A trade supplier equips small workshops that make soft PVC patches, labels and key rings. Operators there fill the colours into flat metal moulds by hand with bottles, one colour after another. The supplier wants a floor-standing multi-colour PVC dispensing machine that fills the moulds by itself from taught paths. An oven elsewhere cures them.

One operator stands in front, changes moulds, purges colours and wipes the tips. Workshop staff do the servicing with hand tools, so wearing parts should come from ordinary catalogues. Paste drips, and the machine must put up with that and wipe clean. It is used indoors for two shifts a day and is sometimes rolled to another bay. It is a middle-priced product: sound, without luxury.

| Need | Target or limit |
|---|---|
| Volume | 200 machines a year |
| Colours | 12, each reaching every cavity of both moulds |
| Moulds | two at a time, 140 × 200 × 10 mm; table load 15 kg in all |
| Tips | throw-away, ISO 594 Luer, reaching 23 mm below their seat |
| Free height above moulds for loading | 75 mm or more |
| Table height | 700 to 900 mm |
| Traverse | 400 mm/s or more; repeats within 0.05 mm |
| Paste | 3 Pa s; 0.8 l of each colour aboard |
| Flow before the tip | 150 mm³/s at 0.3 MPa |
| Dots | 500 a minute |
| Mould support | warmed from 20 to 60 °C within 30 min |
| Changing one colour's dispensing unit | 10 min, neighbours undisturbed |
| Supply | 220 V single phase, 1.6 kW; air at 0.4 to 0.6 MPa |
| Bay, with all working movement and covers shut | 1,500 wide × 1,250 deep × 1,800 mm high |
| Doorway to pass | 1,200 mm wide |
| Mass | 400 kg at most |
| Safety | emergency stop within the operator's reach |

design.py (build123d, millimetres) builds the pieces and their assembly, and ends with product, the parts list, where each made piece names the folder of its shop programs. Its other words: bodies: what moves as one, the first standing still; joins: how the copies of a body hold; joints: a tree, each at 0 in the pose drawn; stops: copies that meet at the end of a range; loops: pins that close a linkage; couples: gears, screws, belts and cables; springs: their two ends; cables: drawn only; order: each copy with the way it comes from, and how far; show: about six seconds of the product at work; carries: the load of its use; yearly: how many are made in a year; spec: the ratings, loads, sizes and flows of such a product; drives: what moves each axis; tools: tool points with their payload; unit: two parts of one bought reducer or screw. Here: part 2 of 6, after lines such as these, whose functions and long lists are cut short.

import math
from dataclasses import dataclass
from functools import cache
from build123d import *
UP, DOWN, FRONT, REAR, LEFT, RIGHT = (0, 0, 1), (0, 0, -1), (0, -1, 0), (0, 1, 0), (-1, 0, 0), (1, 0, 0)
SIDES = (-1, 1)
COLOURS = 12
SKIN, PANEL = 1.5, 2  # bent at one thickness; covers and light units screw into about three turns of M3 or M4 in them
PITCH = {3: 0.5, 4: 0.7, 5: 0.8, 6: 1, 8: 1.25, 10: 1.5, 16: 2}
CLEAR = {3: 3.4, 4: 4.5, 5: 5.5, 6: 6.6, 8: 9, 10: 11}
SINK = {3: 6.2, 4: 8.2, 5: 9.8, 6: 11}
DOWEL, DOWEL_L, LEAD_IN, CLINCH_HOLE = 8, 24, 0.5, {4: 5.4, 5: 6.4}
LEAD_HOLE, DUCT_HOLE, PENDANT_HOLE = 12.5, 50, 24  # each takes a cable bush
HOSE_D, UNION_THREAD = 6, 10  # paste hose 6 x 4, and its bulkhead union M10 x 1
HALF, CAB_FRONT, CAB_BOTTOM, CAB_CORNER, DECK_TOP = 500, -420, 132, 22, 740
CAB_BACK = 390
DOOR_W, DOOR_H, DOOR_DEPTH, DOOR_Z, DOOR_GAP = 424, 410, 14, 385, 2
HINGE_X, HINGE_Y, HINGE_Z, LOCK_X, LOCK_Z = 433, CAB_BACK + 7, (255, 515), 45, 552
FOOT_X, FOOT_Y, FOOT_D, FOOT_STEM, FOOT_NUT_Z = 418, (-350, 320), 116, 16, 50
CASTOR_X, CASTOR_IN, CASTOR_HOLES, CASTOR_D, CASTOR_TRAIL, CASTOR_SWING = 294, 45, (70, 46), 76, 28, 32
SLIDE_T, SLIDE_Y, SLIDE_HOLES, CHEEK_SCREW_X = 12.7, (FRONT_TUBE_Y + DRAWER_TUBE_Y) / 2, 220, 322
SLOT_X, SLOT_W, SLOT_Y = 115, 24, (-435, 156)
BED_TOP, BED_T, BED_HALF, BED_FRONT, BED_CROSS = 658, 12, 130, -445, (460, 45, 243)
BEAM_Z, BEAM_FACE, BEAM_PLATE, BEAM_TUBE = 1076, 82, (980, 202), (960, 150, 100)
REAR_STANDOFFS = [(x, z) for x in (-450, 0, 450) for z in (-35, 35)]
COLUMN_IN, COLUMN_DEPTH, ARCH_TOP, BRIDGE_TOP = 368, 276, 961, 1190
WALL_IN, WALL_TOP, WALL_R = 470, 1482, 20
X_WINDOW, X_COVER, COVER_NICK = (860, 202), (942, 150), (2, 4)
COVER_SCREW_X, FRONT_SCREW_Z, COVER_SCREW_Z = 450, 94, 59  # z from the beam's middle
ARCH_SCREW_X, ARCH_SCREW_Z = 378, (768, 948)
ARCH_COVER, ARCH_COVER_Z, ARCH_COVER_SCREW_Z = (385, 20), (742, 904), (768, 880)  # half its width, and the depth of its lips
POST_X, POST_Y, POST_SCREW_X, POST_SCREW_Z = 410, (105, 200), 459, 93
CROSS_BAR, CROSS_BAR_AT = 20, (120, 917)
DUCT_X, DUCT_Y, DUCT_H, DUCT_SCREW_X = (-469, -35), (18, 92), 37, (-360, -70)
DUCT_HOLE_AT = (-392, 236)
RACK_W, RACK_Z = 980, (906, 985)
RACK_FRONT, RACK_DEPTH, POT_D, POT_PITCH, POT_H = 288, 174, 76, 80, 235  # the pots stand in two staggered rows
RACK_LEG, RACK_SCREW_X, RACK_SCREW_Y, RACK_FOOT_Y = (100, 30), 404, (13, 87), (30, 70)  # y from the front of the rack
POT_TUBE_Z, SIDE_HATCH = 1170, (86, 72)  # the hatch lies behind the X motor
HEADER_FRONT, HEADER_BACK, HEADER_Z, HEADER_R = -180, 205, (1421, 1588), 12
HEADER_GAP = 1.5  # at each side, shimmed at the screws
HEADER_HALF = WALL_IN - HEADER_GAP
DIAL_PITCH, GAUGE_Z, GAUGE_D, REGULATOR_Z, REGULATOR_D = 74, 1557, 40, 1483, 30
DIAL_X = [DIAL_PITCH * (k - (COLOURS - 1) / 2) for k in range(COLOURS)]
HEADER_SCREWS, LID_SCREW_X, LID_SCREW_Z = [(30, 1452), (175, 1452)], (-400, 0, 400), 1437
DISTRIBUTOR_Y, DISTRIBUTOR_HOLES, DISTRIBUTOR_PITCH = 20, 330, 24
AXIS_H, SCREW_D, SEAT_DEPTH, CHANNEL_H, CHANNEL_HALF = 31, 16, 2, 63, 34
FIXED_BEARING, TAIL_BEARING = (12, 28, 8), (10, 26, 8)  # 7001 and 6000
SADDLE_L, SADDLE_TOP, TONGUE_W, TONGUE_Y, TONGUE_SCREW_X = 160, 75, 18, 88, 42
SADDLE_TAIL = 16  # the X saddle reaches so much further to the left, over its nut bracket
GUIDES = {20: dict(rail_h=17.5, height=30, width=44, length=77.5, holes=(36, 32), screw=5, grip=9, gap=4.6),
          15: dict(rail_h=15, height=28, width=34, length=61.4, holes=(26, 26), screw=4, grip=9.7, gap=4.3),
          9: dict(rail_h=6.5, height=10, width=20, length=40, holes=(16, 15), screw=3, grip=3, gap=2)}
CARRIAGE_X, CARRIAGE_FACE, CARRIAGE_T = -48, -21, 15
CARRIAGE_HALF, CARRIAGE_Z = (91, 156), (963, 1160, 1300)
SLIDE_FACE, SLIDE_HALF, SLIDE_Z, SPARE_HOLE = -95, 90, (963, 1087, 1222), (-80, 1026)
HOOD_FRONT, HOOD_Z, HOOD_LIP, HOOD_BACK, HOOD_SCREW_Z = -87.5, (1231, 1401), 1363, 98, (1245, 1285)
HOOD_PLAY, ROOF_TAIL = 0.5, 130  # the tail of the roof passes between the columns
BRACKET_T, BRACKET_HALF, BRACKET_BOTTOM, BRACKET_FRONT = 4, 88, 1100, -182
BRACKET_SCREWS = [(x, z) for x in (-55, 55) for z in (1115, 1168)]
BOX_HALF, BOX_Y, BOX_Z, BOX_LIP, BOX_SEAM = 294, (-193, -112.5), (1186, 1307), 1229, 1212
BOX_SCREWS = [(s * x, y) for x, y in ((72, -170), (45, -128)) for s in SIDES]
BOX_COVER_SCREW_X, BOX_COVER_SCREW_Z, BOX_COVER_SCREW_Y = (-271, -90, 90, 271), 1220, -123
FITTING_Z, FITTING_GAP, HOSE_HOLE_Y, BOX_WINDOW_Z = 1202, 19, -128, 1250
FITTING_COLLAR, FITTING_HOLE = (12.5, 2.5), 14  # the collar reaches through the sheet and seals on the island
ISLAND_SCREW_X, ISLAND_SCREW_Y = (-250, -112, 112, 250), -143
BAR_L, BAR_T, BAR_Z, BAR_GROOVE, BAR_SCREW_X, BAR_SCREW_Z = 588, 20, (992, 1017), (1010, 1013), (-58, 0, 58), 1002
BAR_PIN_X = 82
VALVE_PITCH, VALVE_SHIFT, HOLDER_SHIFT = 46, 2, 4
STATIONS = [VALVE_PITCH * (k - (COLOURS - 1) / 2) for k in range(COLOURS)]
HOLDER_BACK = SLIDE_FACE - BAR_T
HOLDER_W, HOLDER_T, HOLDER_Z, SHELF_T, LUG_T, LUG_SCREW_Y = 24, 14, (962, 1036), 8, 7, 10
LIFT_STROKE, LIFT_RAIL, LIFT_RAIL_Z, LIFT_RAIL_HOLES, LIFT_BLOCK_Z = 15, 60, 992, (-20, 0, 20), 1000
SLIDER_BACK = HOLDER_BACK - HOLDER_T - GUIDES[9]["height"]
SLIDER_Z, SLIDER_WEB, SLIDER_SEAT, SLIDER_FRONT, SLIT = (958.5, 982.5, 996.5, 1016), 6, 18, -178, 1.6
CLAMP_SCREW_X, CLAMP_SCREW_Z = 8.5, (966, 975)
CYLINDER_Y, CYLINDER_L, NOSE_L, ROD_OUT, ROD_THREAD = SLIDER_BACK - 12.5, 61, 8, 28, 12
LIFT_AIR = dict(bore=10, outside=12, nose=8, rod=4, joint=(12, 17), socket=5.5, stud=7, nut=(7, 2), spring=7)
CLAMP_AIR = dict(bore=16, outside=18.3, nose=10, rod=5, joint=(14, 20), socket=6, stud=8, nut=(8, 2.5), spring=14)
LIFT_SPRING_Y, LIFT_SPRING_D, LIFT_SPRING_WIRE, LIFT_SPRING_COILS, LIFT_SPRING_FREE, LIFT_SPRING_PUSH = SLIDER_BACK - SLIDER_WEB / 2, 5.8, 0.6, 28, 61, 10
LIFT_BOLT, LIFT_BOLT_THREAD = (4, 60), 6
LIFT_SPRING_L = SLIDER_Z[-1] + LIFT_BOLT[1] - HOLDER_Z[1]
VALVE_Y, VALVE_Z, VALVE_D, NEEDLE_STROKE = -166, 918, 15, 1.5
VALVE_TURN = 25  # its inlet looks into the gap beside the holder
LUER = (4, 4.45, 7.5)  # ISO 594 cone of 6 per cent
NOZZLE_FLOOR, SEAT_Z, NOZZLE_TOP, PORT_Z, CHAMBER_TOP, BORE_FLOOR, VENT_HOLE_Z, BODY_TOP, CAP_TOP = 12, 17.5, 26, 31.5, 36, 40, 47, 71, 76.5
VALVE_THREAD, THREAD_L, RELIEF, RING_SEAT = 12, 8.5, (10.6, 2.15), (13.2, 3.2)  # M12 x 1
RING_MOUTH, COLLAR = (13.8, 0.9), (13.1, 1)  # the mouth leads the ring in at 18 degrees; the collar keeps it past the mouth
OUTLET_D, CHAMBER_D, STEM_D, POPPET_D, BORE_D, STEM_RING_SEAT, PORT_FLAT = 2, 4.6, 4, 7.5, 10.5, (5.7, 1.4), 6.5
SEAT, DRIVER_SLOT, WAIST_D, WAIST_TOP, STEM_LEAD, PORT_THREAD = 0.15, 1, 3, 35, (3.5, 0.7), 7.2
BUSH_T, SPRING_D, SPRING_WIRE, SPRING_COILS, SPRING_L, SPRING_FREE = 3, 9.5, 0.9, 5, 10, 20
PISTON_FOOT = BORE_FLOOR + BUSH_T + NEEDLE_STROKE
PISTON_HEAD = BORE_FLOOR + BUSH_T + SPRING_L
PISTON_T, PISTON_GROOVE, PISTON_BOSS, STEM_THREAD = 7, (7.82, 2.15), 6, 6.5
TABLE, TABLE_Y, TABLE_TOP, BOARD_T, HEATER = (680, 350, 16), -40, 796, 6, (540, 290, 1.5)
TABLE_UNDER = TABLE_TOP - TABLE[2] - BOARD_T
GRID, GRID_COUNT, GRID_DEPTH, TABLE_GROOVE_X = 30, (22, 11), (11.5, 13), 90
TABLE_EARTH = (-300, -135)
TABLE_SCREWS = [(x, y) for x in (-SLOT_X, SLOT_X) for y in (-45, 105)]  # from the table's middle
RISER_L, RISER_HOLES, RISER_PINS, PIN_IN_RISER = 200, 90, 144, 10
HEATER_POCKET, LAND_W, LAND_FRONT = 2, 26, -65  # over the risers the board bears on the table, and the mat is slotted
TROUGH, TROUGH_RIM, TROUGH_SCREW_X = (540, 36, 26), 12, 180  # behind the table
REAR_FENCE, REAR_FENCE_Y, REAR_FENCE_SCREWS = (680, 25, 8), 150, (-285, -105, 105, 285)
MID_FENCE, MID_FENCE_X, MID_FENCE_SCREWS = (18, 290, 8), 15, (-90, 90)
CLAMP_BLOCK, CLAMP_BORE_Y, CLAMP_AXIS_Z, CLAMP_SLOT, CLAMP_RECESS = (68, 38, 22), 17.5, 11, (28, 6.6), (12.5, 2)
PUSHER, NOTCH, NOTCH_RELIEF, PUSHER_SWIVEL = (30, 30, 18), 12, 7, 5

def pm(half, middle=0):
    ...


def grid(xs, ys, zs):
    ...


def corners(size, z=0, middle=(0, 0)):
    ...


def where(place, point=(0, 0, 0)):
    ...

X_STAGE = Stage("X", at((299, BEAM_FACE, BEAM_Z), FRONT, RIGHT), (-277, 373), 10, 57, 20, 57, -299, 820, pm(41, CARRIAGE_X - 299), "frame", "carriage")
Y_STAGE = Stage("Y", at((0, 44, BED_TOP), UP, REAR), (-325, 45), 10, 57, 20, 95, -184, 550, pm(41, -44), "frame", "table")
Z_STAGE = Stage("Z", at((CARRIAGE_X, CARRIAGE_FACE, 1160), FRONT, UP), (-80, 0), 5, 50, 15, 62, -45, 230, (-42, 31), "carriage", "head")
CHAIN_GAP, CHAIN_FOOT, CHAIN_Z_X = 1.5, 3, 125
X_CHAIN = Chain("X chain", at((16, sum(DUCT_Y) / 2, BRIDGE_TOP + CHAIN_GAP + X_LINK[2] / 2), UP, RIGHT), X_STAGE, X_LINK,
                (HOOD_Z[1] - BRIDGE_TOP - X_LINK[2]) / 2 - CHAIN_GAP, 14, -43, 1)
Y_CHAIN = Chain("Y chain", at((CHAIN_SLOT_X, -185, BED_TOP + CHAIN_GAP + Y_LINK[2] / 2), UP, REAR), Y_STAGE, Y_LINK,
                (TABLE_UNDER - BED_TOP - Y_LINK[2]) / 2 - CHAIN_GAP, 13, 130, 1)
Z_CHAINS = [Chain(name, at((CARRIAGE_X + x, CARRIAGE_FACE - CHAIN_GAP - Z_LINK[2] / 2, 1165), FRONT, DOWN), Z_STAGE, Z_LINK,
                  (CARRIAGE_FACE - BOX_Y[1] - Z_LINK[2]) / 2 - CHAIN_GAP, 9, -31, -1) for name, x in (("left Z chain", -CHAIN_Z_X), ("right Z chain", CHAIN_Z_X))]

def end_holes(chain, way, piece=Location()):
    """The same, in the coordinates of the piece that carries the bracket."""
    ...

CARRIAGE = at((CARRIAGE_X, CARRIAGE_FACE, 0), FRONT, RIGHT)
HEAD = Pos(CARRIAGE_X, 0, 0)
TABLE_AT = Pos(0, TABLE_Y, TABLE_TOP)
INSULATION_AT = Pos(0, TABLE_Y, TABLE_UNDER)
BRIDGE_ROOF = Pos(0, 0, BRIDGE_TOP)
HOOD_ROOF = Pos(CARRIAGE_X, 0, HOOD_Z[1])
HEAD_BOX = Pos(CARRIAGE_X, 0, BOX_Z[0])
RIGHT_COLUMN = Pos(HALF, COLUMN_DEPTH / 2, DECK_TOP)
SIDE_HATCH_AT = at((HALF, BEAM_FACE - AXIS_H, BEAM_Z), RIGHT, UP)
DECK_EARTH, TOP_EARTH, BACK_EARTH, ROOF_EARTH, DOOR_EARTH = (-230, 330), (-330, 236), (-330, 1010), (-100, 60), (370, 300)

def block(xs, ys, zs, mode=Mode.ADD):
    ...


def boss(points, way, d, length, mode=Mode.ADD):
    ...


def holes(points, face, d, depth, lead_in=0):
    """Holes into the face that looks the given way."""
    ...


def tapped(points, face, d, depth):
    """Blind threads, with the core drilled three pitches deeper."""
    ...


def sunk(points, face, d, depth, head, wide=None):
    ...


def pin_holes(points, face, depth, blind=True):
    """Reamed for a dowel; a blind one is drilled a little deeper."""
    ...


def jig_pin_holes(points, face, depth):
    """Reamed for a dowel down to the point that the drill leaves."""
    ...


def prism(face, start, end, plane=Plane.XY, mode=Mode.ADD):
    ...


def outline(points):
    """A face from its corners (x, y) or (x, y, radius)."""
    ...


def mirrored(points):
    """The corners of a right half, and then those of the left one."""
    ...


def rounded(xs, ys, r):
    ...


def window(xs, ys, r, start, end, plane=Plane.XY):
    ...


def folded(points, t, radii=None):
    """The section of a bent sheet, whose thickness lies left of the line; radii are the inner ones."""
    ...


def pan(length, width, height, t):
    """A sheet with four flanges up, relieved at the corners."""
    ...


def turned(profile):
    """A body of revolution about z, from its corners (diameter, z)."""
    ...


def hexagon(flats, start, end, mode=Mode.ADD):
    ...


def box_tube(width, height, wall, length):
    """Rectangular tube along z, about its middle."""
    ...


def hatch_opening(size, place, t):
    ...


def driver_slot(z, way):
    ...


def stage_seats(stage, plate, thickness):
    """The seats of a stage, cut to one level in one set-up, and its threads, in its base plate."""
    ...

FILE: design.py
def saddle_body(stage, us, half, top):
    """Stands on the four blocks and bridges the nut bracket and the motor mount."""
    screw = GUIDES[stage.guide]["screw"]
    block(us, pm(half), (stage.block_top, top))
    block(us, pm(CHANNEL_HALF), (stage.block_top, CHANNEL_H), Mode.SUBTRACT)
    sunk(stage.block_holes(top), UP, screw, top - stage.block_top, top - stage.block_top - block_grip(stage))
    sunk(stage.bracket_holes(top), UP, 5, top - CHANNEL_H, top - CHANNEL_H - BRACKET_GRIP)


def block_grip(stage):
    return {20: 20, 15: 16}[stage.guide]


BRACKET_GRIP = 6
TONGUE_TOP = BEAM_FACE - CARRIAGE_FACE - CARRIAGE_T


def make_x_saddle():
    """Its two tongues reach through the slots above and below the grey cover."""
    us = pm(SADDLE_L / 2, X_STAGE.saddle_u)
    with BuildPart() as saddle:
        saddle_body(X_STAGE, (us[0] - SADDLE_TAIL, us[1]), TONGUE_Y + TONGUE_W / 2, SADDLE_TOP)
        for y in pm(TONGUE_Y):
            block(us, pm(TONGUE_W / 2, y), (SADDLE_TOP, TONGUE_TOP))
        tapped(grid(pm(TONGUE_SCREW_X, X_STAGE.saddle_u), pm(TONGUE_Y), [TONGUE_TOP]), UP, 6, 14)
        pin_holes(grid([X_STAGE.saddle_u], pm(TONGUE_Y), [TONGUE_TOP]), UP, DOWEL_L / 2)
    return saddle.part


def make_y_saddle():
    with BuildPart() as saddle:
        saddle_body(Y_STAGE, pm(SADDLE_L / 2, Y_STAGE.saddle_u), SLOT_X + TONGUE_W / 2, SADDLE_TOP)
        tapped(grid(pm(RISER_HOLES / 2, Y_STAGE.saddle_u), pm(SLOT_X), [SADDLE_TOP]), UP, 6, 14)
        pin_holes(grid(pm(RISER_PINS / 2, Y_STAGE.saddle_u), pm(SLOT_X), [SADDLE_TOP]), UP, DOWEL_L / 2)
    return saddle.part


RISER_Y, RISER_H, RISER_GRIP = where(Y_STAGE.frame, (Y_STAGE.saddle_u, 0, 0))[1], TABLE_UNDER - BED_TOP - SADDLE_TOP, 18


def make_riser():
    with BuildPart() as riser:
        block(pm(TONGUE_W / 2), pm(RISER_L / 2), (0, RISER_H))
        sunk(grid([0], pm(RISER_HOLES / 2), [RISER_H]), UP, 6, RISER_H, RISER_H - RISER_GRIP)
        tapped([(0, TABLE_Y + y - RISER_Y, RISER_H) for _, y in TABLE_SCREWS[:2]], UP, 6, 14)
        pin_holes(grid([0], pm(RISER_PINS / 2), [0]), DOWN, DOWEL_L / 2 + 1)
        pin_holes([(0, 0, RISER_H)], UP, PIN_IN_RISER)
    return riser.part


# Table
HEATER_LEAD, EARTH_WINDOW = (-250, -120), (pm(10, TABLE_EARTH[0]), (TABLE_EARTH[1] - 11, TABLE_EARTH[1] + 55))
TABLE_HEAD, TABLE_PINS = 9, [(x, RISER_Y - TABLE_Y) for x in pm(SLOT_X)]


def heater_fields(spare):
    """The mat's band along the front and its three fingers between and beside the risers, each grown by so much: x and y."""
    half, deep, (inner, outer) = HEATER[0] / 2 + spare, HEATER[1] / 2 + spare, pm(LAND_W / 2 + 1 - spare, SLOT_X)
    return [(pm(half), (-deep, LAND_FRONT - 1 + spare))] + [(xs, pm(deep)) for xs in ((-half, -outer), pm(inner), (outer, half))]


def make_insulation():
    """The table screws clamp its two full-thickness lands; the mat hangs free in the pocket between them"""
    with BuildPart() as board:
        block(pm(TABLE[0] / 2 - 3), pm(TABLE[1] / 2 - 3), (0, BOARD_T))
        for xs, ys in heater_fields(1):
            window(xs, ys, 8, BOARD_T - HEATER_POCKET, BOARD_T)
        holes([(*p, BOARD_T) for p in TABLE_PINS], UP, CLEAR[DOWEL], BOARD_T)
        holes([(*p, BOARD_T) for p in TABLE_SCREWS], UP, CLEAR[6], BOARD_T)
        holes(end_holes(Y_CHAIN, 1, INSULATION_AT), DOWN, CLEAR[4], BOARD_T)
        holes([(*HEATER_LEAD, BOARD_T)], UP, 24, BOARD_T)
        window(*EARTH_WINDOW, 8, 0, BOARD_T)
    return board.part


def make_table():
    length, width, t = TABLE
    with BuildPart() as table:
        block(pm(length / 2), pm(width / 2), (-t, 0))
        with GridLocations(GRID, GRID, *GRID_COUNT):  # M6 fixture grid; blind, so that neither screws nor paste reach the heating mat
            for d, depth in zip((6, 6 - PITCH[6]), GRID_DEPTH):
                holes([(0, 0, 0)], UP, d, depth)
        for x in pm(TABLE_GROOVE_X):
            block(pm(1.25, x), pm(width / 2), (-1, 0), Mode.SUBTRACT)
        sunk([(*p, 0) for p in TABLE_SCREWS], UP, 6, t, t - TABLE_HEAD)
        tapped([(*p[:2], -t) for p in end_holes(Y_CHAIN, 1, TABLE_AT) + [TABLE_EARTH]], DOWN, 4, 9)
        jig_pin_holes([(*p, -t) for p in TABLE_PINS], DOWN, DOWEL_L - PIN_IN_RISER - BOARD_T + 2)
        tapped(grid(pm(TROUGH_SCREW_X), [width / 2], [-t / 2]), REAR, 4, 8)
    return table.part


def make_trough():
    """Takes what is purged, with the table at the front; its corners are welded tight"""
    length, width, height = TROUGH
    with BuildPart() as trough:
        prism(folded([(0, height), (0, 0), (width, 0), (width, TROUGH_RIM)], SKIN), *pm(length / 2 - 2 * SKIN - 0.5), Plane.YZ)
        prism(folded([(-length / 2, TROUGH_RIM), (-length / 2, 0), (length / 2, 0), (length / 2, TROUGH_RIM)], SKIN), *pm(width / 2 - 2 * SKIN - 0.5, -width / 2), Plane.XZ)
        holes(grid(pm(TROUGH_SCREW_X), [0], [height - TABLE[2] / 2]), FRONT, CLEAR[4], SKIN)
    return trough.part


FENCE_HEAD = (3.5, 12)


def make_rear_fence():
    length, width, height = REAR_FENCE
    with BuildPart() as fence:
        block(pm(length / 2), pm(width / 2), (0, height))
        sunk(grid(REAR_FENCE_SCREWS, [0], [height]), UP, 6, height, *FENCE_HEAD)
    return fence.part


def make_mid_fence():
    width, length, height = MID_FENCE
    with BuildPart() as fence:
        block(pm(width / 2), pm(length / 2, REAR_FENCE_Y - REAR_FENCE[1] / 2 - length / 2 - 0.5), (0, height))
        sunk(grid([0], MID_FENCE_SCREWS, [height]), UP, 6, height, *FENCE_HEAD)
    return fence.part


CLAMP_NOSE, CLAMP_BORE = CLAMP_BLOCK[0] / 2 - NOSE_L, 19
RECESS_L = CLAMP_SLOT[0] + CLAMP_RECESS[0] - CLAMP_SLOT[1]


def clamp_block(side):
    """About its screw; the cylinder lies in the bore beside the slot and is screwed into the front wall."""
    length, width, height = CLAMP_BLOCK
    y = side * CLAMP_BORE_Y
    with BuildPart() as body:
        block(pm(length / 2), pm(width / 2, side * (width / 2 - 9.5)), (0, height))
        window(pm(CLAMP_SLOT[0] / 2), pm(CLAMP_SLOT[1] / 2), 3.2, 0, height)
        window(pm(RECESS_L / 2), pm(CLAMP_RECESS[0] / 2), 6.1, height - CLAMP_RECESS[1], height)
        holes([(-length / 2, y, CLAMP_AXIS_Z)], LEFT, CLAMP_BORE, length / 2 + CLAMP_NOSE)
        holes([(length / 2, y, CLAMP_AXIS_Z)], RIGHT, CLAMP_AIR["nose"], NOSE_L)  # M10 x 1
    return body.part


def make_left_clamp():
    return clamp_block(1)


def make_right_clamp():
    return clamp_block(-1)


PUSHER_APEX = (PUSHER[0] - NOTCH, 0)
PUSHER_OUTLINE = [(0, -PUSHER[1] / 2), (PUSHER[0], -PUSHER[1] / 2), (PUSHER[0], -NOTCH), PUSHER_APEX, (PUSHER[0], NOTCH), (PUSHER[0], PUSHER[1] / 2), (0, PUSHER[1] / 2)]


def make_pusher():
    """Its square notch takes the mould's corner; it swivels on its floating joint, so that both flanks bear on a mould that is off size."""
    height, bottom = PUSHER[2], 0.5 - CLAMP_AXIS_Z
    with BuildPart() as pusher:
        prism(outline(PUSHER_OUTLINE), bottom, bottom + height)
        holes([(*PUSHER_APEX, bottom + height)], UP, NOTCH_RELIEF, height)
        tapped([(0, 0, 0)], LEFT, CLAMP_AIR["rod"], CLAMP_AIR["stud"] + 1.5)
    return pusher.part


# Bridge covers
def bridge_face():
    return outline(mirrored([(COLUMN_IN, ARCH_TOP), (COLUMN_IN, DECK_TOP), (HALF, DECK_TOP), (HALF, WALL_TOP, WALL_R), (WALL_IN, WALL_TOP), (WALL_IN, BRIDGE_TOP)]))


def make_bridge_front():
    with BuildPart() as front:
        prism(bridge_face(), 0, PANEL)
        window(pm(X_WINDOW[0] / 2), pm(X_WINDOW[1] / 2, BEAM_Z), 2, 0, PANEL)
        holes(grid(pm(COVER_SCREW_X), pm(FRONT_SCREW_Z, BEAM_Z), [PANEL]) + grid(pm(ARCH_SCREW_X), ARCH_SCREW_Z, [PANEL]), UP, CLEAR[4], PANEL)
        holes(grid(pm(COVER_SCREW_X), pm(COVER_SCREW_Z, BEAM_Z), [PANEL]), UP, 4, PANEL)
    return front.part


def make_bridge_back():
    with BuildPart() as back:
        prism(bridge_face(), 0, PANEL)
        holes([(x, BEAM_Z + z, PANEL) for x, z in REAR_STANDOFFS], UP, CLEAR[4], PANEL)
        holes([(*BACK_EARTH, PANEL)], UP, 4, PANEL)
        holes(grid(pm(ARCH_SCREW_X), ARCH_COVER_SCREW_Z, [PANEL]), UP, 4, PANEL)
        for x in pm(POST_X + 28):
            window(pm(24, x), pm(8, POT_TUBE_Z), 6, 0, PANEL)
    return back.part


def make_arch_cover():
    """Closes the arch behind the table; it comes off to the rear, under the pot rack and between its legs."""
    (half, lip), (bottom, top) = ARCH_COVER, ARCH_COVER_Z
    with BuildPart() as cover:
        prism(folded([(lip, top), (0, top), (0, bottom), (lip, bottom)], SKIN), *pm(half), Plane.YZ)
        holes(grid(pm(ARCH_SCREW_X), [SKIN], ARCH_COVER_SCREW_Z), REAR, CLEAR[4], SKIN)
    return cover.part


INSIDE_HALF = COLUMN_DEPTH / 2 - PANEL


def column_side(with_hatch):
    with BuildPart() as side:
        prism(folded([(0, 0), (0, WALL_TOP - DECK_TOP), (WALL_IN - HALF, WALL_TOP - DECK_TOP)], SKIN, [WALL_R - SKIN]), *pm(INSIDE_HALF), Plane.XZ)
        if with_hatch:
            hatch_opening(SIDE_HATCH, RIGHT_COLUMN.inverse() * SIDE_HATCH_AT, SKIN)
    return side.part


def make_left_column_side():
    return column_side(False)


def make_right_column_side():
    return column_side(True)


def make_inner_wall():
    with BuildPart() as wall:
        block(pm(PANEL / 2), (PANEL, COLUMN_DEPTH - PANEL), (0, WALL_TOP - SKIN - BRIDGE_TOP))
        holes([(PANEL / 2, y, z - BRIDGE_TOP) for y, z in HEADER_SCREWS], RIGHT, CLINCH_HOLE[5], PANEL)
    return wall.part


def post_holes(start, end):
    for x in pm(POST_X + 30):
        window(pm(22, x), (POST_Y[0] + 10, POST_Y[1] - 10), 6, start, end)


def make_bridge_top():
    with BuildPart() as top:
        block(pm(HALF - SKIN), (PANEL, COLUMN_DEPTH - PANEL), (-PANEL, 0))
        post_holes(-PANEL, 0)
        holes([(*DUCT_HOLE_AT, 0)], UP, DUCT_HOLE, PANEL)
        holes([(*TOP_EARTH, 0)], UP, 4, PANEL)
        holes(grid(DUCT_SCREW_X, [sum(DUCT_Y) / 2], [0]) + end_holes(X_CHAIN, -1, BRIDGE_ROOF), UP, 4, PANEL)
    return top.part


POST_H = HEADER_Z[0] - BRIDGE_TOP


def make_post():
    """A channel that carries the header and hides its air tubes."""
    with BuildPart() as post:
        prism(folded([(WALL_IN, POST_Y[1]), (POST_X, POST_Y[1]), (POST_X, POST_Y[0]), (WALL_IN, POST_Y[0])], PANEL), *pm(POST_H / 2))
        window(pm(13, POST_X + 27), pm(75), 6, -POST_Y[0] - PANEL, -POST_Y[0], Plane.XZ)
        holes(grid([POST_SCREW_X], [POST_Y[0]], pm(POST_SCREW_Z)), FRONT, 4, PANEL)
    return post.part


def make_post_cover():
    with BuildPart() as cover:
        prism(rounded((POST_X + 4 - POST_SCREW_X, WALL_IN - 1 - POST_SCREW_X), pm(POST_H / 2 - 2), 3), *pm(SKIN / 2))
        holes(grid([0], pm(POST_SCREW_Z), [SKIN / 2]), UP, CLEAR[4], SKIN)
    return cover.part


def column_inner(side):
    with BuildPart() as wall:
        prism(folded([(0, COLUMN_DEPTH - PANEL), (0, PANEL), (24, PANEL)], PANEL), 0, ARCH_TOP - DECK_TOP)
        holes(grid([ARCH_SCREW_X - COLUMN_IN], [PANEL], [z - DECK_TOP for z in ARCH_SCREW_Z]), FRONT, 4, PANEL)
        if side < 0:
            mirror(about=Plane.YZ, mode=Mode.REPLACE)
    return wall.part


def make_left_inner():
    return column_inner(-1)


def make_right_inner():
    return column_inner(1)


def make_bridge_underside():
    with BuildPart() as sheet:
        block(pm(COLUMN_IN + PANEL), pm(INSIDE_HALF), (0, SKIN))
    return sheet.part


def make_cross_bar():
    with BuildPart() as bar:
        box_tube(CROSS_BAR, CROSS_BAR, SKIN, 2 * COLUMN_IN)
        holes([(0, CROSS_BAR / 2, 0)], REAR, 3.4, SKIN)  # vent
    return bar.part


def make_x_cover():
    with BuildPart() as cover:
        prism(rounded(pm(X_COVER[0] / 2), pm(X_COVER[1] / 2), 2), 0, PANEL)
        holes(grid(pm(COVER_SCREW_X), pm(COVER_SCREW_Z), [PANEL]), UP, CLEAR[4], PANEL)
        for x, y, _ in corners((X_WINDOW[0] - 3 * COVER_NICK[0], X_COVER[1])):
            block(pm(COVER_NICK[0] / 2, x), pm(COVER_NICK[1], y), (0, PANEL), Mode.SUBTRACT)
    return cover.part


def make_cable_tray():
    with BuildPart() as tray:
        prism(folded([(DUCT_Y[0], DUCT_H), (DUCT_Y[0], 0), (DUCT_Y[1], 0), (DUCT_Y[1], 10)], SKIN), *DUCT_X, Plane.YZ)
        holes(grid(DUCT_SCREW_X, [sum(DUCT_Y) / 2], [SKIN]), UP, CLEAR[4], SKIN)
    return tray.part


POT_AT = [(POT_PITCH * (k - (COLOURS - 1) / 2), pm(POT_PITCH / 2, RACK_DEPTH / 2)[k % 2]) for k in range(COLOURS)]
RACK_H = RACK_Z[1] - RACK_Z[0]


def make_pot_rack():
    """Stands on its own legs, clear of the rear cover, which lifts out in front of it."""
    with BuildPart() as rack:
        prism(folded([(0, RACK_H), (0, 0), (RACK_DEPTH, 0), (RACK_DEPTH, RACK_H)], SKIN), *pm(RACK_W / 2), Plane.YZ)
        holes(grid(pm(RACK_SCREW_X), RACK_SCREW_Y, [SKIN]), UP, CLEAR[4], SKIN)
    return rack.part


LEG_H, LEG_SCREW = RACK_Z[0] - DECK_TOP, 17


def make_rack_leg():
    """Its x runs along the deck and its y upward; a driver reaches the foot's screws through the top flange"""
    width, flange = RACK_LEG
    with BuildPart() as leg:
        pan(width, LEG_H, flange, PANEL)
        feet = [y - width / 2 for y in RACK_FOOT_Y]
        holes(grid(feet, [-LEG_H / 2], [LEG_SCREW]), FRONT, CLEAR[4], PANEL)
        holes(grid(feet, [LEG_H / 2], [LEG_SCREW]), REAR, CLEAR[8], PANEL)
        holes(grid([y - width / 2 for y in RACK_SCREW_Y], [LEG_H / 2], [LEG_SCREW]), REAR, 4, PANEL)
    return leg.part


def make_pot_guide():
    with BuildPart() as guide:
        block(pm(RACK_W / 2), (0, RACK_DEPTH), (0, SKIN))
        holes([(*p, SKIN) for p in POT_AT], UP, POT_D + 1, SKIN)
        holes(grid(pm(RACK_SCREW_X), RACK_SCREW_Y, [SKIN]), UP, CLEAR[10], SKIN)  # for the driver
    return guide.part


# Header
HEADER_H = HEADER_Z[1] - HEADER_Z[0]


def make_header_wall():
    with BuildPart() as wall:
        prism(folded([(-HEADER_HALF, HEADER_BACK), (-HEADER_HALF, HEADER_FRONT), (HEADER_HALF, HEADER_FRONT), (HEADER_HALF, HEADER_BACK)], SKIN, [HEADER_R] * 2), PANEL, HEADER_H - SKIN)
        holes(grid(DIAL_X, [HEADER_FRONT], [GAUGE_Z - HEADER_Z[0]]), FRONT, GAUGE_D + 0.5, SKIN)
        holes(grid(DIAL_X, [HEADER_FRONT], [REGULATOR_Z - HEADER_Z[0]]), FRONT, REGULATOR_D + 0.5, SKIN)
        holes([(HEADER_HALF, y, z - HEADER_Z[0]) for y, z in HEADER_SCREWS], RIGHT, CLEAR[6], 2 * HEADER_HALF)
    return wall.part


def header_plan():
    return outline(mirrored([(HEADER_HALF, HEADER_FRONT, HEADER_R + SKIN), (HEADER_HALF, HEADER_BACK + 10)]))


def make_header_floor():
    with BuildPart() as floor:
        prism(folded([(HEADER_FRONT, 0), (HEADER_BACK + 2 * PANEL, 0), (HEADER_BACK + 2 * PANEL, 28)], PANEL), *pm(HEADER_HALF), Plane.YZ)
        prism(header_plan(), 0, HEADER_H, mode=Mode.INTERSECT)
        post_holes(0, PANEL)
        holes(grid(pm(DISTRIBUTOR_HOLES / 2), [DISTRIBUTOR_Y], [PANEL]), UP, 4, PANEL)
        holes([(325, 40, PANEL), (330, 185, PANEL)], UP, 5.5, PANEL)  # drains
        holes(grid(LID_SCREW_X, [HEADER_BACK + 2 * PANEL], [LID_SCREW_Z - HEADER_Z[0]]), REAR, 4, PANEL)
    return floor.part


LID_BACK = HEADER_BACK + 2 * PANEL + SKIN


def make_header_lid():
    with BuildPart() as lid:
        prism(folded([(LID_BACK, 5), (LID_BACK, HEADER_H), (HEADER_FRONT, HEADER_H)], SKIN), *pm(HEADER_HALF), Plane.YZ)
        prism(header_plan(), 0, HEADER_H, mode=Mode.INTERSECT)
        holes(grid(LID_SCREW_X, [LID_BACK], [LID_SCREW_Z - HEADER_Z[0]]), REAR, CLEAR[4], SKIN)
    return lid.part


# Carriage and head
CARRIAGE_HEAD = 6.5


def make_carriage_plate():
    (narrow, wide), (bottom, step, top) = CARRIAGE_HALF, CARRIAGE_Z
    with BuildPart() as plate:
        prism(outline(mirrored([(narrow, bottom, 4), (narrow, step, 10), (wide, step, 4), (wide, top, 4)])), -CARRIAGE_T, 0)
        stage_seats(Z_STAGE, CARRIAGE, CARRIAGE_T)
        sunk(grid(pm(TONGUE_SCREW_X), pm(TONGUE_Y, BEAM_Z), [0]), UP, 6, CARRIAGE_T, CARRIAGE_HEAD)
        pin_holes(grid([0], pm(TONGUE_Y, BEAM_Z), [-CARRIAGE_T]), DOWN, CARRIAGE_T, blind=False)
        holes([p for chain in Z_CHAINS for p in end_holes(chain, -1, CARRIAGE)], UP, 4, CARRIAGE_T)
        for way in (LEFT, RIGHT):
            tapped(grid([way[0] * wide], HOOD_SCREW_Z, [-CARRIAGE_T / 2]), way, 4, 10)
    return plate.part


SLIDE_TOP = CARRIAGE_FACE - SLIDE_FACE


def make_z_slide():
    def on_face(points):
        return [where(Z_STAGE.frame.inverse() * HEAD, (x, SLIDE_FACE, z)) for x, z in points]
    bottom, step, top = (p[0] for p in on_face([(0, z) for z in SLIDE_Z]))
    with BuildPart() as slide:
        saddle_body(Z_STAGE, (step, top), SLIDE_HALF, SLIDE_TOP)
        block((bottom, step), pm(SLIDE_HALF), (CHANNEL_H, SLIDE_TOP))
        tapped(on_face(BRACKET_SCREWS), UP, 6, 14)
        holes(on_face([(x, BAR_SCREW_Z) for x in BAR_SCREW_X]), UP, 5, SLIDE_TOP - CHANNEL_H)
        pin_holes(on_face([(x, BAR_SCREW_Z) for x in pm(BAR_PIN_X)]), UP, SLIDE_TOP - CHANNEL_H, blind=False)
        holes(on_face([SPARE_HOLE]), UP, 4, SLIDE_TOP - CHANNEL_H)
    return slide.part


HOOD_HALF = CARRIAGE_HALF[1] + HOOD_PLAY + SKIN


def make_hood():
    """Its open sides spring in by their play, with some 20 N, as the screws are done up."""
    back = CARRIAGE_FACE + CARRIAGE_T
    with BuildPart() as hood:
        prism(folded([(-HOOD_HALF, back), (-HOOD_HALF, HOOD_FRONT), (HOOD_HALF, HOOD_FRONT), (HOOD_HALF, back)], SKIN), HOOD_Z[0] - HOOD_Z[1], 0)
        holes(grid([HOOD_HALF], [back - CARRIAGE_T / 2], [z - HOOD_Z[1] for z in HOOD_SCREW_Z]), RIGHT, CLEAR[4], 2 * HOOD_HALF)
    return hood.part


def make_hood_roof():
    """Carries the moving end of the X chain; with that undone and the head down, the hood comes off to the front."""
    front, back = HOOD_FRONT - 2 * PANEL, CARRIAGE_FACE + CARRIAGE_T
    with BuildPart() as roof:
        prism(folded([(HOOD_BACK, PANEL), (front, PANEL), (front, HOOD_LIP - HOOD_Z[1])], PANEL), *pm(HOOD_HALF), Plane.YZ)
        prism(outline(mirrored([(HOOD_HALF, front), (HOOD_HALF, back), (ROOF_TAIL, back, 3), (ROOF_TAIL, HOOD_BACK, 5)])), HOOD_LIP - HOOD_Z[1], PANEL, mode=Mode.INTERSECT)
        holes(end_holes(X_CHAIN, 1, HOOD_ROOF) + [(*ROOF_EARTH, 0)], DOWN, 4, PANEL)
    return roof.part


HOSE_X = [x + HOLDER_SHIFT for x in STATIONS]
FITTING_X = [x + s * FITTING_GAP / 2 for x in STATIONS for s in SIDES]


def make_box_bracket():
    """Its origin is the head box's."""
    with BuildPart() as bracket:
        prism(folded([(SLIDE_FACE, BRACKET_BOTTOM - BOX_Z[0]), (SLIDE_FACE, 0), (BRACKET_FRONT, 0)], BRACKET_T, [5]), *pm(BRACKET_HALF), Plane.YZ)
        prism(rounded(pm(BRACKET_HALF), (BRACKET_BOTTOM - BOX_Z[0], 20), 10), 0, -BRACKET_FRONT, Plane.XZ, Mode.INTERSECT)
        holes([(x, SLIDE_FACE, z - BOX_Z[0]) for x, z in BRACKET_SCREWS], REAR, CLEAR[6], BRACKET_T)
        holes([(*p, 0) for p in BOX_SCREWS], UP, CLEAR[4], BRACKET_T)
        holes([(x, HOSE_HOLE_Y, 0) for x in HOSE_X if abs(x) < BRACKET_HALF], UP, UNION_THREAD + 8, BRACKET_T)
    return bracket.part


BOX_H = BOX_Z[1] - BOX_Z[0]

def make_head_box():
    front, back = BOX_Y
    with BuildPart() as box:
        prism(folded([(front, BOX_LIP - BOX_Z[0]), (front, 0), (back, 0), (back, BOX_H - SKIN), (back - 17, BOX_H - SKIN)], PANEL), *pm(BOX_HALF - SKIN), Plane.YZ)
        holes(grid(FITTING_X, [front], [FITTING_Z - BOX_Z[0]]), FRONT, FITTING_HOLE, PANEL)
        holes(grid(BOX_COVER_SCREW_X, [front], [BOX_COVER_SCREW_Z - BOX_Z[0]]), FRONT, 4, PANEL)
        holes([(*p, 0) for p in BOX_SCREWS], DOWN, CLINCH_HOLE[4], PANEL)
        holes(grid(ISLAND_SCREW_X, [ISLAND_SCREW_Y], [0]), DOWN, 4, PANEL)
        holes(grid(BOX_COVER_SCREW_X, [BOX_COVER_SCREW_Y], [BOX_H - SKIN]), UP, 4, PANEL)
        holes(grid(HOSE_X, [HOSE_HOLE_Y], [0]), DOWN, UNION_THREAD + 0.3, PANEL)
        for chain, x in zip(Z_CHAINS, pm(CHAIN_Z_X)):
            holes(end_holes(chain, 1, HEAD_BOX), REAR, 4, PANEL)
            window(pm(40, x), pm(18, BOX_WINDOW_Z - BOX_Z[0]), 8, -back, PANEL - back, Plane.XZ)
    return box.part


def make_box_end():
    with BuildPart() as end:
        prism(rounded(BOX_Y, (0, BOX_H - SKIN), 2 * PANEL), *pm(SKIN / 2), Plane.YZ)
    return end.part


def make_box_cover():
    front = BOX_Y[0] - SKIN
    with BuildPart() as cover:
        prism(folded([(BOX_Y[1], BOX_H), (front, BOX_H), (front, BOX_SEAM - BOX_Z[0])], SKIN), *pm(BOX_HALF), Plane.YZ)
        holes(grid(BOX_COVER_SCREW_X, [front], [BOX_COVER_SCREW_Z - BOX_Z[0]]), FRONT, CLEAR[4], SKIN)
        holes(grid(BOX_COVER_SCREW_X, [BOX_COVER_SCREW_Y], [BOX_H]), UP, CLEAR[4], SKIN)
    return cover.part


BAR_HEAD = 14


def make_valve_bar():
    """Its back lies on y = 0, its top on z = 0."""
    top = BAR_Z[1]
    with BuildPart() as bar:
        block(pm(BAR_L / 2), (-BAR_T, 0), (BAR_Z[0] - top, 0))
        block(pm(BAR_L / 2), (-BAR_T, 2 - BAR_T), [z - top for z in BAR_GROOVE], Mode.SUBTRACT)
        sunk(grid(BAR_SCREW_X, [-BAR_T], [BAR_SCREW_Z - top]), FRONT, 5, BAR_T, BAR_T - BAR_HEAD)
        tapped(grid(HOSE_X, [LUG_SCREW_Y - BAR_T], [0]), UP, 4, 10)
        jig_pin_holes(grid(pm(BAR_PIN_X), [0], [BAR_SCREW_Z - top]), REAR, DOWEL_L / 2 + 2)
    return bar.part


def make_holder():
    """Hangs on the bar by its lug and tongue; its shelf carries the cylinder and the lift spring."""
    bottom, top = (z - BAR_Z[1] for z in HOLDER_Z)
    xs, cylinder = pm(HOLDER_W / 2), CYLINDER_Y - HOLDER_BACK
    with BuildPart() as holder:
        block(xs, (-HOLDER_T, 0), (bottom, top))
        block(xs, (cylinder - 8, 0), (top - SHELF_T, top))
        block(xs, (0, LUG_SCREW_Y + 4.5), (0, LUG_T))
        block(xs, (0, 1.5), (BAR_GROOVE[0] + 0.15 - BAR_Z[1], BAR_GROOVE[1] - 0.15 - BAR_Z[1]))
        holes([(0, LIFT_SPRING_Y - HOLDER_BACK, top)], UP, CLEAR[LIFT_BOLT[0]], SHELF_T)
        holes([(0, LUG_SCREW_Y, LUG_T)], UP, CLEAR[4], LUG_T)
        holes([(0, cylinder, top)], UP, LIFT_AIR["nose"], SHELF_T)  # M8 x 1
        tapped(grid([0], [-HOLDER_T], [LIFT_RAIL_Z - BAR_Z[1] + z for z in LIFT_RAIL_HOLES]), FRONT, 3, 7)
    return holder.part


SLIDER_HEAD = 3.5


def make_slider():
    """The slit block that clamps a valve; its web is screwed to the guide block, and the cylinder's floating joint stands on the step before it."""
    bottom, step, seat, top = (z - LIFT_BLOCK_Z for z in SLIDER_Z)
    xs, front, valve = pm(HOLDER_W / 2), SLIDER_FRONT - SLIDER_BACK, (VALVE_SHIFT - HOLDER_SHIFT, VALVE_Y - SLIDER_BACK)
    screws = grid([CLAMP_SCREW_X], [front], [z - LIFT_BLOCK_Z for z in CLAMP_SCREW_Z])
    along, across = GUIDES[9]["holes"]
    with BuildPart() as slider:
        block(xs, (front, 0), (bottom, step))
        block(xs, (-SLIDER_SEAT, 0), (step, seat))
        block(xs, (-SLIDER_WEB, 0), (seat, top))
        holes([(*valve, bottom)], DOWN, VALVE_D, step - bottom, LEAD_IN)
        block((valve[0], xs[1]), pm(SLIT / 2, valve[1]), (bottom, step), Mode.SUBTRACT)
        tapped(screws, FRONT, 3, 22)
        holes(screws, FRONT, CLEAR[3], valve[1] - front)
        sunk(grid(pm(across / 2), [-SLIDER_SEAT], pm(along / 2)), FRONT, 3, SLIDER_SEAT, SLIDER_SEAT - SLIDER_HEAD)
        tapped([(0, CYLINDER_Y - SLIDER_BACK, seat)], UP, LIFT_AIR["rod"], LIFT_AIR["stud"] + 1.5)
        tapped([(0, LIFT_SPRING_Y - SLIDER_BACK, top)], UP, 3, LIFT_BOLT_THREAD + 1.5)
    return slider.part


def make_lift_spring():
    inside = LIFT_SPRING_D - 2 * LIFT_SPRING_WIRE
    with BuildPart() as spring:
        turned([(inside, 0), (LIFT_SPRING_D, 0), (LIFT_SPRING_D, LIFT_SPRING_L), (inside, LIFT_SPRING_L)])
    return spring.part


# Valve: air on top pushes the piston down and the poppet off its seat; the spring shuts it and sucks back.
# Nozzle and cap seal on O-rings and are done up by hand; piston and needle have a slot each for a driver.
BARREL = VALVE_D - 0.03
CORE = VALVE_THREAD - 1
NOZZLE_OUTSIDE = [(LUER[0], 0), (LUER[1], LUER[2]), (BARREL - 3, LUER[2]), (BARREL, LUER[2] + 1.5), (BARREL, NOZZLE_TOP - 0.2), (BARREL - 0.4, NOZZLE_TOP)]
RING_TOP = COLLAR[1]  # the groove lies between these depths under the shoulder
RING_FOOT = RING_TOP + RELIEF[1]
BODY_SPIGOT = [(VALVE_THREAD - 1.4, SEAT_Z), (VALVE_THREAD, SEAT_Z + 0.7), (VALVE_THREAD, NOZZLE_TOP - RING_FOOT)]
CAP_SPIGOT_END = BODY_TOP - THREAD_L
THREAD_DEPTH, CORE_DEPTH = THREAD_L + 1.5, THREAD_L + 3.2
VENT_WAY = Vector(RIGHT).rotate(Axis.Z, -VALVE_TURN)


def ring_seat(top):
    """The bore in which a ring seals, from its mouth down."""
    return [(RING_MOUTH[0], top), (RING_SEAT[0], top - RING_MOUTH[1]), (RING_SEAT[0], top - RING_SEAT[1])]


def ring_groove(shoulder):
    """The groove that carries that ring, from the thread up to the shoulder."""
    return [(RELIEF[0], shoulder - RING_FOOT), (RELIEF[0], shoulder - RING_TOP), (COLLAR[0], shoulder - RING_TOP), (COLLAR[0], shoulder)]


def make_valve_nozzle():
    mouth = NOZZLE_TOP - RING_SEAT[1]
    with BuildPart() as nozzle:
        turned(NOZZLE_OUTSIDE + [*ring_seat(NOZZLE_TOP), (VALVE_THREAD, mouth), (VALVE_THREAD, NOZZLE_TOP - THREAD_DEPTH),
                                 (CORE, NOZZLE_TOP - THREAD_DEPTH), (CORE, NOZZLE_FLOOR), (OUTLET_D, NOZZLE_FLOOR), (OUTLET_D, 0)])
    return nozzle.part


def make_valve_body():
    mouth, ring = BODY_TOP - RING_SEAT[1], BORE_FLOOR - STEM_RING_SEAT[1]
    with BuildPart() as body:
        turned(BODY_SPIGOT + [*ring_groove(NOZZLE_TOP), (BARREL - 0.4, NOZZLE_TOP), (BARREL, NOZZLE_TOP + 0.2), (BARREL, BODY_TOP),
                              *ring_seat(BODY_TOP), (VALVE_THREAD, mouth), (VALVE_THREAD, BODY_TOP - THREAD_DEPTH), (CORE, BODY_TOP - THREAD_DEPTH),
                              (CORE, BODY_TOP - CORE_DEPTH), (BORE_D, BODY_TOP - CORE_DEPTH - 0.8), (BORE_D, BORE_FLOOR), (STEM_RING_SEAT[0], BORE_FLOOR), (STEM_RING_SEAT[0], ring),
                              (STEM_D + 0.1, ring), (STEM_D + 0.1, CHAMBER_TOP), (CHAMBER_D, CHAMBER_TOP), (CHAMBER_D, SEAT_Z + SEAT), (CHAMBER_D + 2 * SEAT, SEAT_Z)])
        block(pm(VALVE_D), (PORT_FLAT, VALVE_D), pm(5, PORT_Z), Mode.SUBTRACT)
        holes([(0, PORT_FLAT, PORT_Z)], REAR, 5, PORT_THREAD)  # paste inlet, M5
        holes([VENT_WAY * VALVE_D / 2 + Vector(0, 0, VENT_HOLE_Z)], VENT_WAY, 1.5, 3.5)  # vents the spring room into the clamp's slit
    return body.part


def make_valve_cap():
    with BuildPart() as cap:
        turned([(5 - PITCH[5], CAP_SPIGOT_END), (VALVE_THREAD - 1.4, CAP_SPIGOT_END), (VALVE_THREAD, CAP_SPIGOT_END + 0.7), (VALVE_THREAD, BODY_TOP - RING_FOOT),
                *ring_groove(BODY_TOP), (BARREL, BODY_TOP), (BARREL, CAP_TOP - 1), (BARREL - 2, CAP_TOP), (5, CAP_TOP), (5, CAP_TOP - 6), (5 - PITCH[5], CAP_TOP - 6)])
    return cap.part


STEM = STEM_D - 0.03
POPPET_Z = SEAT_Z + SEAT - (POPPET_D - CHAMBER_D) / 2
STEM_RELIEF = (2.3, 1.6)
# From the poppet's rim up: the cone, the waist that the paste flows round, the stem, and the taper that leads it into its seal
NEEDLE_SHANK = [(POPPET_D, POPPET_Z), (WAIST_D, POPPET_Z + (POPPET_D - WAIST_D) / 2), (WAIST_D, WAIST_TOP - 1.5), (STEM, WAIST_TOP),
                (STEM, PISTON_FOOT - STEM_LEAD[1]), (STEM_LEAD[0], PISTON_FOOT)]


def make_valve_needle():
    top = PISTON_FOOT + STEM_THREAD
    with BuildPart() as needle:
        turned([(0, POPPET_Z - 2), (POPPET_D, POPPET_Z - 2), *NEEDLE_SHANK, (STEM_RELIEF[0], PISTON_FOOT),
                (STEM_RELIEF[0], PISTON_FOOT + STEM_RELIEF[1]), (3, PISTON_FOOT + STEM_RELIEF[1]), (3, top - 0.4), (2.2, top), (0, top)])
        driver_slot(POPPET_Z - 2, -1)
    return needle.part


PISTON_D, PISTON_RING_Z = BORE_D - 0.08, PISTON_HEAD + PISTON_T / 2


def make_valve_piston():
    top, (low, high) = PISTON_HEAD + PISTON_T, pm(PISTON_GROOVE[1] / 2, PISTON_RING_Z)
    with BuildPart() as piston:
        turned([(0, PISTON_FOOT), (PISTON_BOSS - 0.6, PISTON_FOOT), (PISTON_BOSS, PISTON_FOOT + 0.3), (PISTON_BOSS, PISTON_HEAD), (PISTON_D - 0.6, PISTON_HEAD), (PISTON_D, PISTON_HEAD + 0.3),
                (PISTON_D, low), (PISTON_GROOVE[0], low), (PISTON_GROOVE[0], high), (PISTON_D, high), (PISTON_D, top), (0, top)])
        tapped([(0, 0, PISTON_FOOT)], DOWN, 3, STEM_THREAD + 1.5)
        driver_slot(top, 1)
    return piston.part


def make_guide_bush():
    """Guides the stem and holds its seal down."""
    with BuildPart() as bush:
        turned([(STEM_D, 0), (BORE_D - 0.65, 0), (BORE_D - 0.05, 0.3), (BORE_D - 0.05, BUSH_T), (STEM_D, BUSH_T)])
    return bush.part


def make_valve_spring():
    with BuildPart() as spring:
        turned([(SPRING_D - 2 * SPRING_WIRE, 0), (SPRING_D, 0), (SPRING_D, SPRING_L), (SPRING_D - 2 * SPRING_WIRE, SPRING_L)])
    return spring.part


# Standard parts
WASHER_T, LOCK_NUT_T = 0.8, 8


@cache
def make_cap_screw(d, length):
    head = {3: 5.5, 4: 7, 5: 8.5, 6: 10, 8: 13, 10: 16}[d]
    with BuildPart() as screw:
        turned([(0, -length), (0.78 * d, -length), (d, 0.4 - length), (d, 0), (head, 0), (head, 0.9 * d), (0.9 * head, d), (0, d)])
        hexagon({3: 2.5, 4: 3, 5: 4, 6: 5, 8: 6, 10: 8}[d], 0.45 * d, d, Mode.SUBTRACT)
    return screw.part


@cache
def make_button_screw(d, length):
    head, high = 1.9 * d, 0.55 * d
    with BuildPart() as screw:
        turned([(0, -length), (0.78 * d, -length), (d, 0.4 - length), (d, 0), (head, 0), (head, 0.15 * high), (0.8 * head, 0.6 * high), (0.45 * head, high), (0, high)])
        hexagon({3: 2, 4: 2.5, 5: 3, 6: 4}[d], 0.3 * high, high, Mode.SUBTRACT)
    return screw.part


@cache
def make_pan_screw(d, length):
    head, high = 2 * d, 0.78 * d
    with BuildPart() as screw:
        turned([(0, -length), (0.78 * d, -length), (d, 0.4 - length), (d, 0), (head, 0), (head, 0.45 * high), (0.6 * head, high), (0, high)])
        for long, wide in ((0.5 * d, 0.12 * d), (0.12 * d, 0.5 * d)):
            block(pm(long), pm(wide), (0.4 * high, high), Mode.SUBTRACT)
    return screw.part


@cache
def make_nut(d, flats, high):
    with BuildPart() as nut:
        hexagon(flats, 0, high)
        holes([(0, 0, high)], UP, d, high)
    return nut.part


@cache
def make_ring(bore, outside, high):
    with BuildPart() as ring:
        turned([(bore, 0), (outside, 0), (outside, high), (bore, high)])
    return ring.part


def make_fluted_nut(bore, outside, high):
    with BuildPart() as nut:
        turned([(bore, 0), (outside, 0), (outside, high - 1.5), (outside - 3, high), (bore, high)])
        with PolarLocations(outside / 2 + 1.6, 12):
            holes([(0, 0, high)], UP, 5, high - 1.5)
    return nut.part


def make_o_ring(bore, cord):
    with BuildPart() as ring:
        Torus((bore + cord) / 2, cord / 2)
    return ring.part


@cache
def make_clinch_nut(d):
    body = {4: 7.9, 5: 8.7}[d]
    with BuildPart() as nut:
        turned([(d, -0.9), (CLINCH_HOLE[d], -0.9), (CLINCH_HOLE[d], 0), (body, 0), (body, 2), (d, 2)])
    return nut.part


def make_clinch_stud():
    with BuildPart() as stud:
        turned([(0, 0), (4, 0), (4, 11.5), (3.1, 12), (0, 12)])
    return stud.part


def make_bearing_nut():
    """Square, with a set screw that locks it on the thread."""
    with BuildPart() as nut:
        turned([(FIXED_BEARING[0], 0), (22, 0), (22, LOCK_NUT_T), (FIXED_BEARING[0], LOCK_NUT_T)])
        block(pm(9.5), pm(9.5), (0, LOCK_NUT_T), Mode.INTERSECT)
        holes([(0, 9.5, LOCK_NUT_T / 2)], REAR, 2.3, 2)
    return nut.part


def make_toothed_washer():
    with BuildPart() as washer:
        turned([(4.3, 0), (8, 0), (8, WASHER_T), (4.3, WASHER_T)])
        with PolarLocations(4, 9):
            block(pm(1), pm(0.3), (0, WASHER_T), Mode.SUBTRACT)
    return washer.part


def make_cable_bush(hole, bore, length):
    with BuildPart() as bush:
        turned([(bore, -length), (hole - 0.8, -length), (hole, 0.8 - length), (hole, 0), (hole + 2.5, 0), (hole + 2.5, 1), (bore + 1, 1), (bore, 0.5)])
    return bush.part


def make_snap_bush(hole, bore, grip):
    """Its four barbed fingers spring out behind the sheet."""
    with BuildPart() as bush:
        turned([(bore, -7), (hole - 0.8, -7), (hole + 0.7, -grip - 0.4), (hole + 0.7, -grip), (hole - 0.1, -grip), (hole - 0.1, 0), (hole + 2.5, 0), (hole + 2.5, 1), (bore + 1, 1), (bore, 0.5)])
        with PolarLocations(hole / 2, 4):
            block(pm(hole / 4), pm(0.4), (-7, 0), Mode.SUBTRACT)
    return bush.part


def make_dowel():
    with BuildPart() as pin:
        turned([(0, 0), (DOWEL - 1.6, 0), (DOWEL, 0.8), (DOWEL, DOWEL_L - 0.8), (DOWEL - 1.6, DOWEL_L), (0, DOWEL_L)])
    return pin.part


def make_diamond_pin():
    """Its lower half is pressed in. The upper one is relieved along x, toward the round pin of the pair, and so takes up the error of their pitch."""
    shank, head = DOWEL + 0.02, DOWEL - 0.01  # p6 and g6
    with BuildPart() as pin:
        turned([(0, 0), (DOWEL - 1.6, 0), (shank, 0.8), (shank, DOWEL_L / 2 - 2), (head, DOWEL_L / 2 - 2), (head, DOWEL_L - 0.8), (DOWEL - 1.6, DOWEL_L), (0, DOWEL_L)])
        for side in SIDES:
            prism(outline([(side * x, y) for x, y in ((0.6, -4.5), (3.4, 0), (0.6, 4.5), (5, 4.5), (5, -4.5))]), DOWEL_L / 2, DOWEL_L, mode=Mode.SUBTRACT)
    return pin.part


def make_header_shim():
    """Slotted, and dropped over its screw."""
    with BuildPart() as shim:
        prism(rounded(pm(8), (-8, 28), 2), 0, HEADER_GAP)
        window(pm(2.75), (-12, 2.75), 2.7, 0, HEADER_GAP)
    return shim.part


def make_lift_bolt():
    d, length = LIFT_BOLT
    with BuildPart() as bolt:
        turned([(0, -LIFT_BOLT_THREAD), (2.4, -LIFT_BOLT_THREAD), (3, 0.3 - LIFT_BOLT_THREAD), (3, 0), (d - 0.03, 0), (d - 0.03, length), (6, length), (6, length + 3), (0, length + 3)])
        hexagon(2.5, length + 1, length + 3, Mode.SUBTRACT)
    return bolt.part


def make_e_clip():
    with BuildPart() as clip:
        turned([(8, 0), (16, 0), (16, 1), (8, 1)])
        block((0, 8), pm(3.3), (0, 1), Mode.SUBTRACT)
    return clip.part


def make_standoff(d, flats, length, stud):
    with BuildPart() as post:
        hexagon(flats, 0, length)
        boss([(0, 0, 0)], DOWN, d, stud)
        holes([(0, 0, length)], UP, d, 2.2 * d)
    return post.part


# Bought units: feet, castors, drawer slides, hinges
FOOT_PAD, FOOT_TOP = 9, 160


def make_foot():
    with BuildPart() as foot:
        turned([(0, FOOT_PAD), (FOOT_D, FOOT_PAD), (FOOT_D, 19), (FOOT_D - 6, 22), (28, 35), (26, 41), (FOOT_STEM, 43), (FOOT_STEM, FOOT_TOP), (0, FOOT_TOP)])
    return foot.part


def make_foot_pad():
    with BuildPart() as pad:
        turned([(0, 0), (FOOT_D - 3, 0), (FOOT_D, 1.5), (FOOT_D, FOOT_PAD), (0, FOOT_PAD)])
    return pad.part


CASTOR_PLATE, CASTOR_AXLE = 4, 73


def make_castor_plate():
    with BuildPart() as plate:
        prism(rounded(pm(46), pm(33), 6), -CASTOR_PLATE, 0)
        boss([(0, 0, -CASTOR_PLATE)], DOWN, 58, 8)
        holes(corners(CASTOR_HOLES), UP, CLEAR[8], CASTOR_PLATE)
    return plate.part


def make_castor_fork():
    """With its wheel, which trails toward +x."""
    top = -CASTOR_PLATE - 8
    with BuildPart() as fork:
        boss([(0, 0, top)], DOWN, 62, 22)
        for y in (-22, 19):
            prism(outline([(-24, top - 10), (-28, 23 - CASTOR_AXLE, 14), (CASTOR_TRAIL + 2, -CASTOR_AXLE - 20, 13), (CASTOR_TRAIL + 22, -CASTOR_AXLE + 4, 13), (22, top - 10)]), y, y + 3, Plane.XZ)
        prism(Pos(CASTOR_TRAIL, -CASTOR_AXLE) * Face(Wire.make_circle(CASTOR_D / 2)), -16, 16, Plane.XZ)
        fillet([e for e in fork.edges().filter_by(GeomType.CIRCLE) if abs(e.radius - CASTOR_D / 2) < 0.01], 6)
        boss([(CASTOR_TRAIL, -19, -CASTOR_AXLE)], REAR, 20, 38)
        holes([(CASTOR_TRAIL, 22, -CASTOR_AXLE)], REAR, 8, 44)
    return fork.part


def make_castor_axle():
    with BuildPart() as axle:
        boss([(0, 0, -22)], UP, 8, 44)
        for start in (-28, 22):
            hexagon(13, start, start + 6)
    return axle.part


def make_slide_outer():
    """Its back lies on x = 0."""
    with BuildPart() as outer:
        block((-10, 0), pm(150), pm(22.5))
        block((-10, -3.2), pm(150), pm(12.1), Mode.SUBTRACT)
        block((-8, -3.2), pm(150), pm(15.1), Mode.SUBTRACT)
        holes(grid([0], pm(SLIDE_HOLES / 2), [0]), RIGHT, 4, 3.2)
    return outer.part


def make_slide_inner():
    with BuildPart() as inner:
        block((-SLIDE_T, -3.4), pm(150), pm(12))
        block((-7.9, -3.4), pm(150), pm(15))
        holes(grid([-SLIDE_T], pm(SLIDE_HOLES / 2), [0]), LEFT, 4, 8)
    return inner.part


def make_hinge_pin():
    with BuildPart() as pin:
        turned([(0, -34), (6, -33), (12, -28), (12, 0), (7, 0), (7, 19), (6, 20), (0, 20)])
        block(pm(3), (CAB_BACK - HINGE_Y, 0), (-26, -2))
    return pin.part


def make_hinge_eye():
    with BuildPart() as eye:
        turned([(7.15, 0), (12, 0), (12, 28), (6, 33), (0, 34), (0, 22), (7.15, 22)])
        block((DOOR_GAP + DOOR_W - HINGE_X, -4.5), pm(3), (2, 26))
    return eye.part


LOCK_DEPTH = DOOR_DEPTH + 1 + SKIN + 0.2


def make_lock_body():
    with BuildPart() as lock:
        turned([(9, 4), (20, 4), (24, 2), (24, 0), (19, 0), (19, -LOCK_DEPTH), (9, -LOCK_DEPTH)])
    return lock.part


def make_lock_cam():
    with BuildPart() as cam:
        boss([(0, 0, -LOCK_DEPTH)], UP, 8.9, LOCK_DEPTH + 3)
        prism(rounded(pm(9), (-9, 31), 6), -LOCK_DEPTH - 3, -LOCK_DEPTH)
        block(pm(0.8), pm(3), (-2, 3), Mode.SUBTRACT)
    return cam.part


# Bought units: guides, screws, motors, switches, chains; sizes from catalogues
def rail_section(size, play=0):
    high, half = GUIDES[size]["rail_h"], size / 2 + play
    return outline(mirrored([(half, 0), (half, 0.45 * high - play), (half - 0.1 * size, 0.55 * high - play), (half - 0.1 * size, 0.7 * high + play), (half, 0.8 * high + play), (half, high + play)]))


@cache
def make_rail(size, length, hole_places):
    guide = GUIDES[size]
    with BuildPart() as rail:
        prism(rail_section(size), *pm(length / 2), Plane.YZ)
        points = grid(hole_places, [0], [guide["rail_h"]])
        holes(points, UP, CLEAR[guide["screw"]], guide["rail_h"])
        holes(points, UP, SINK[guide["screw"]] - 0.3, guide["rail_h"] - guide["grip"])
    return rail.part


def grease_nipple(point, way):
    boss([point], way, 6, 3)
    boss([point], way, 4, 7)


def block_thread(size):
    return {20: 6, 15: 5, 9: 3}[size]
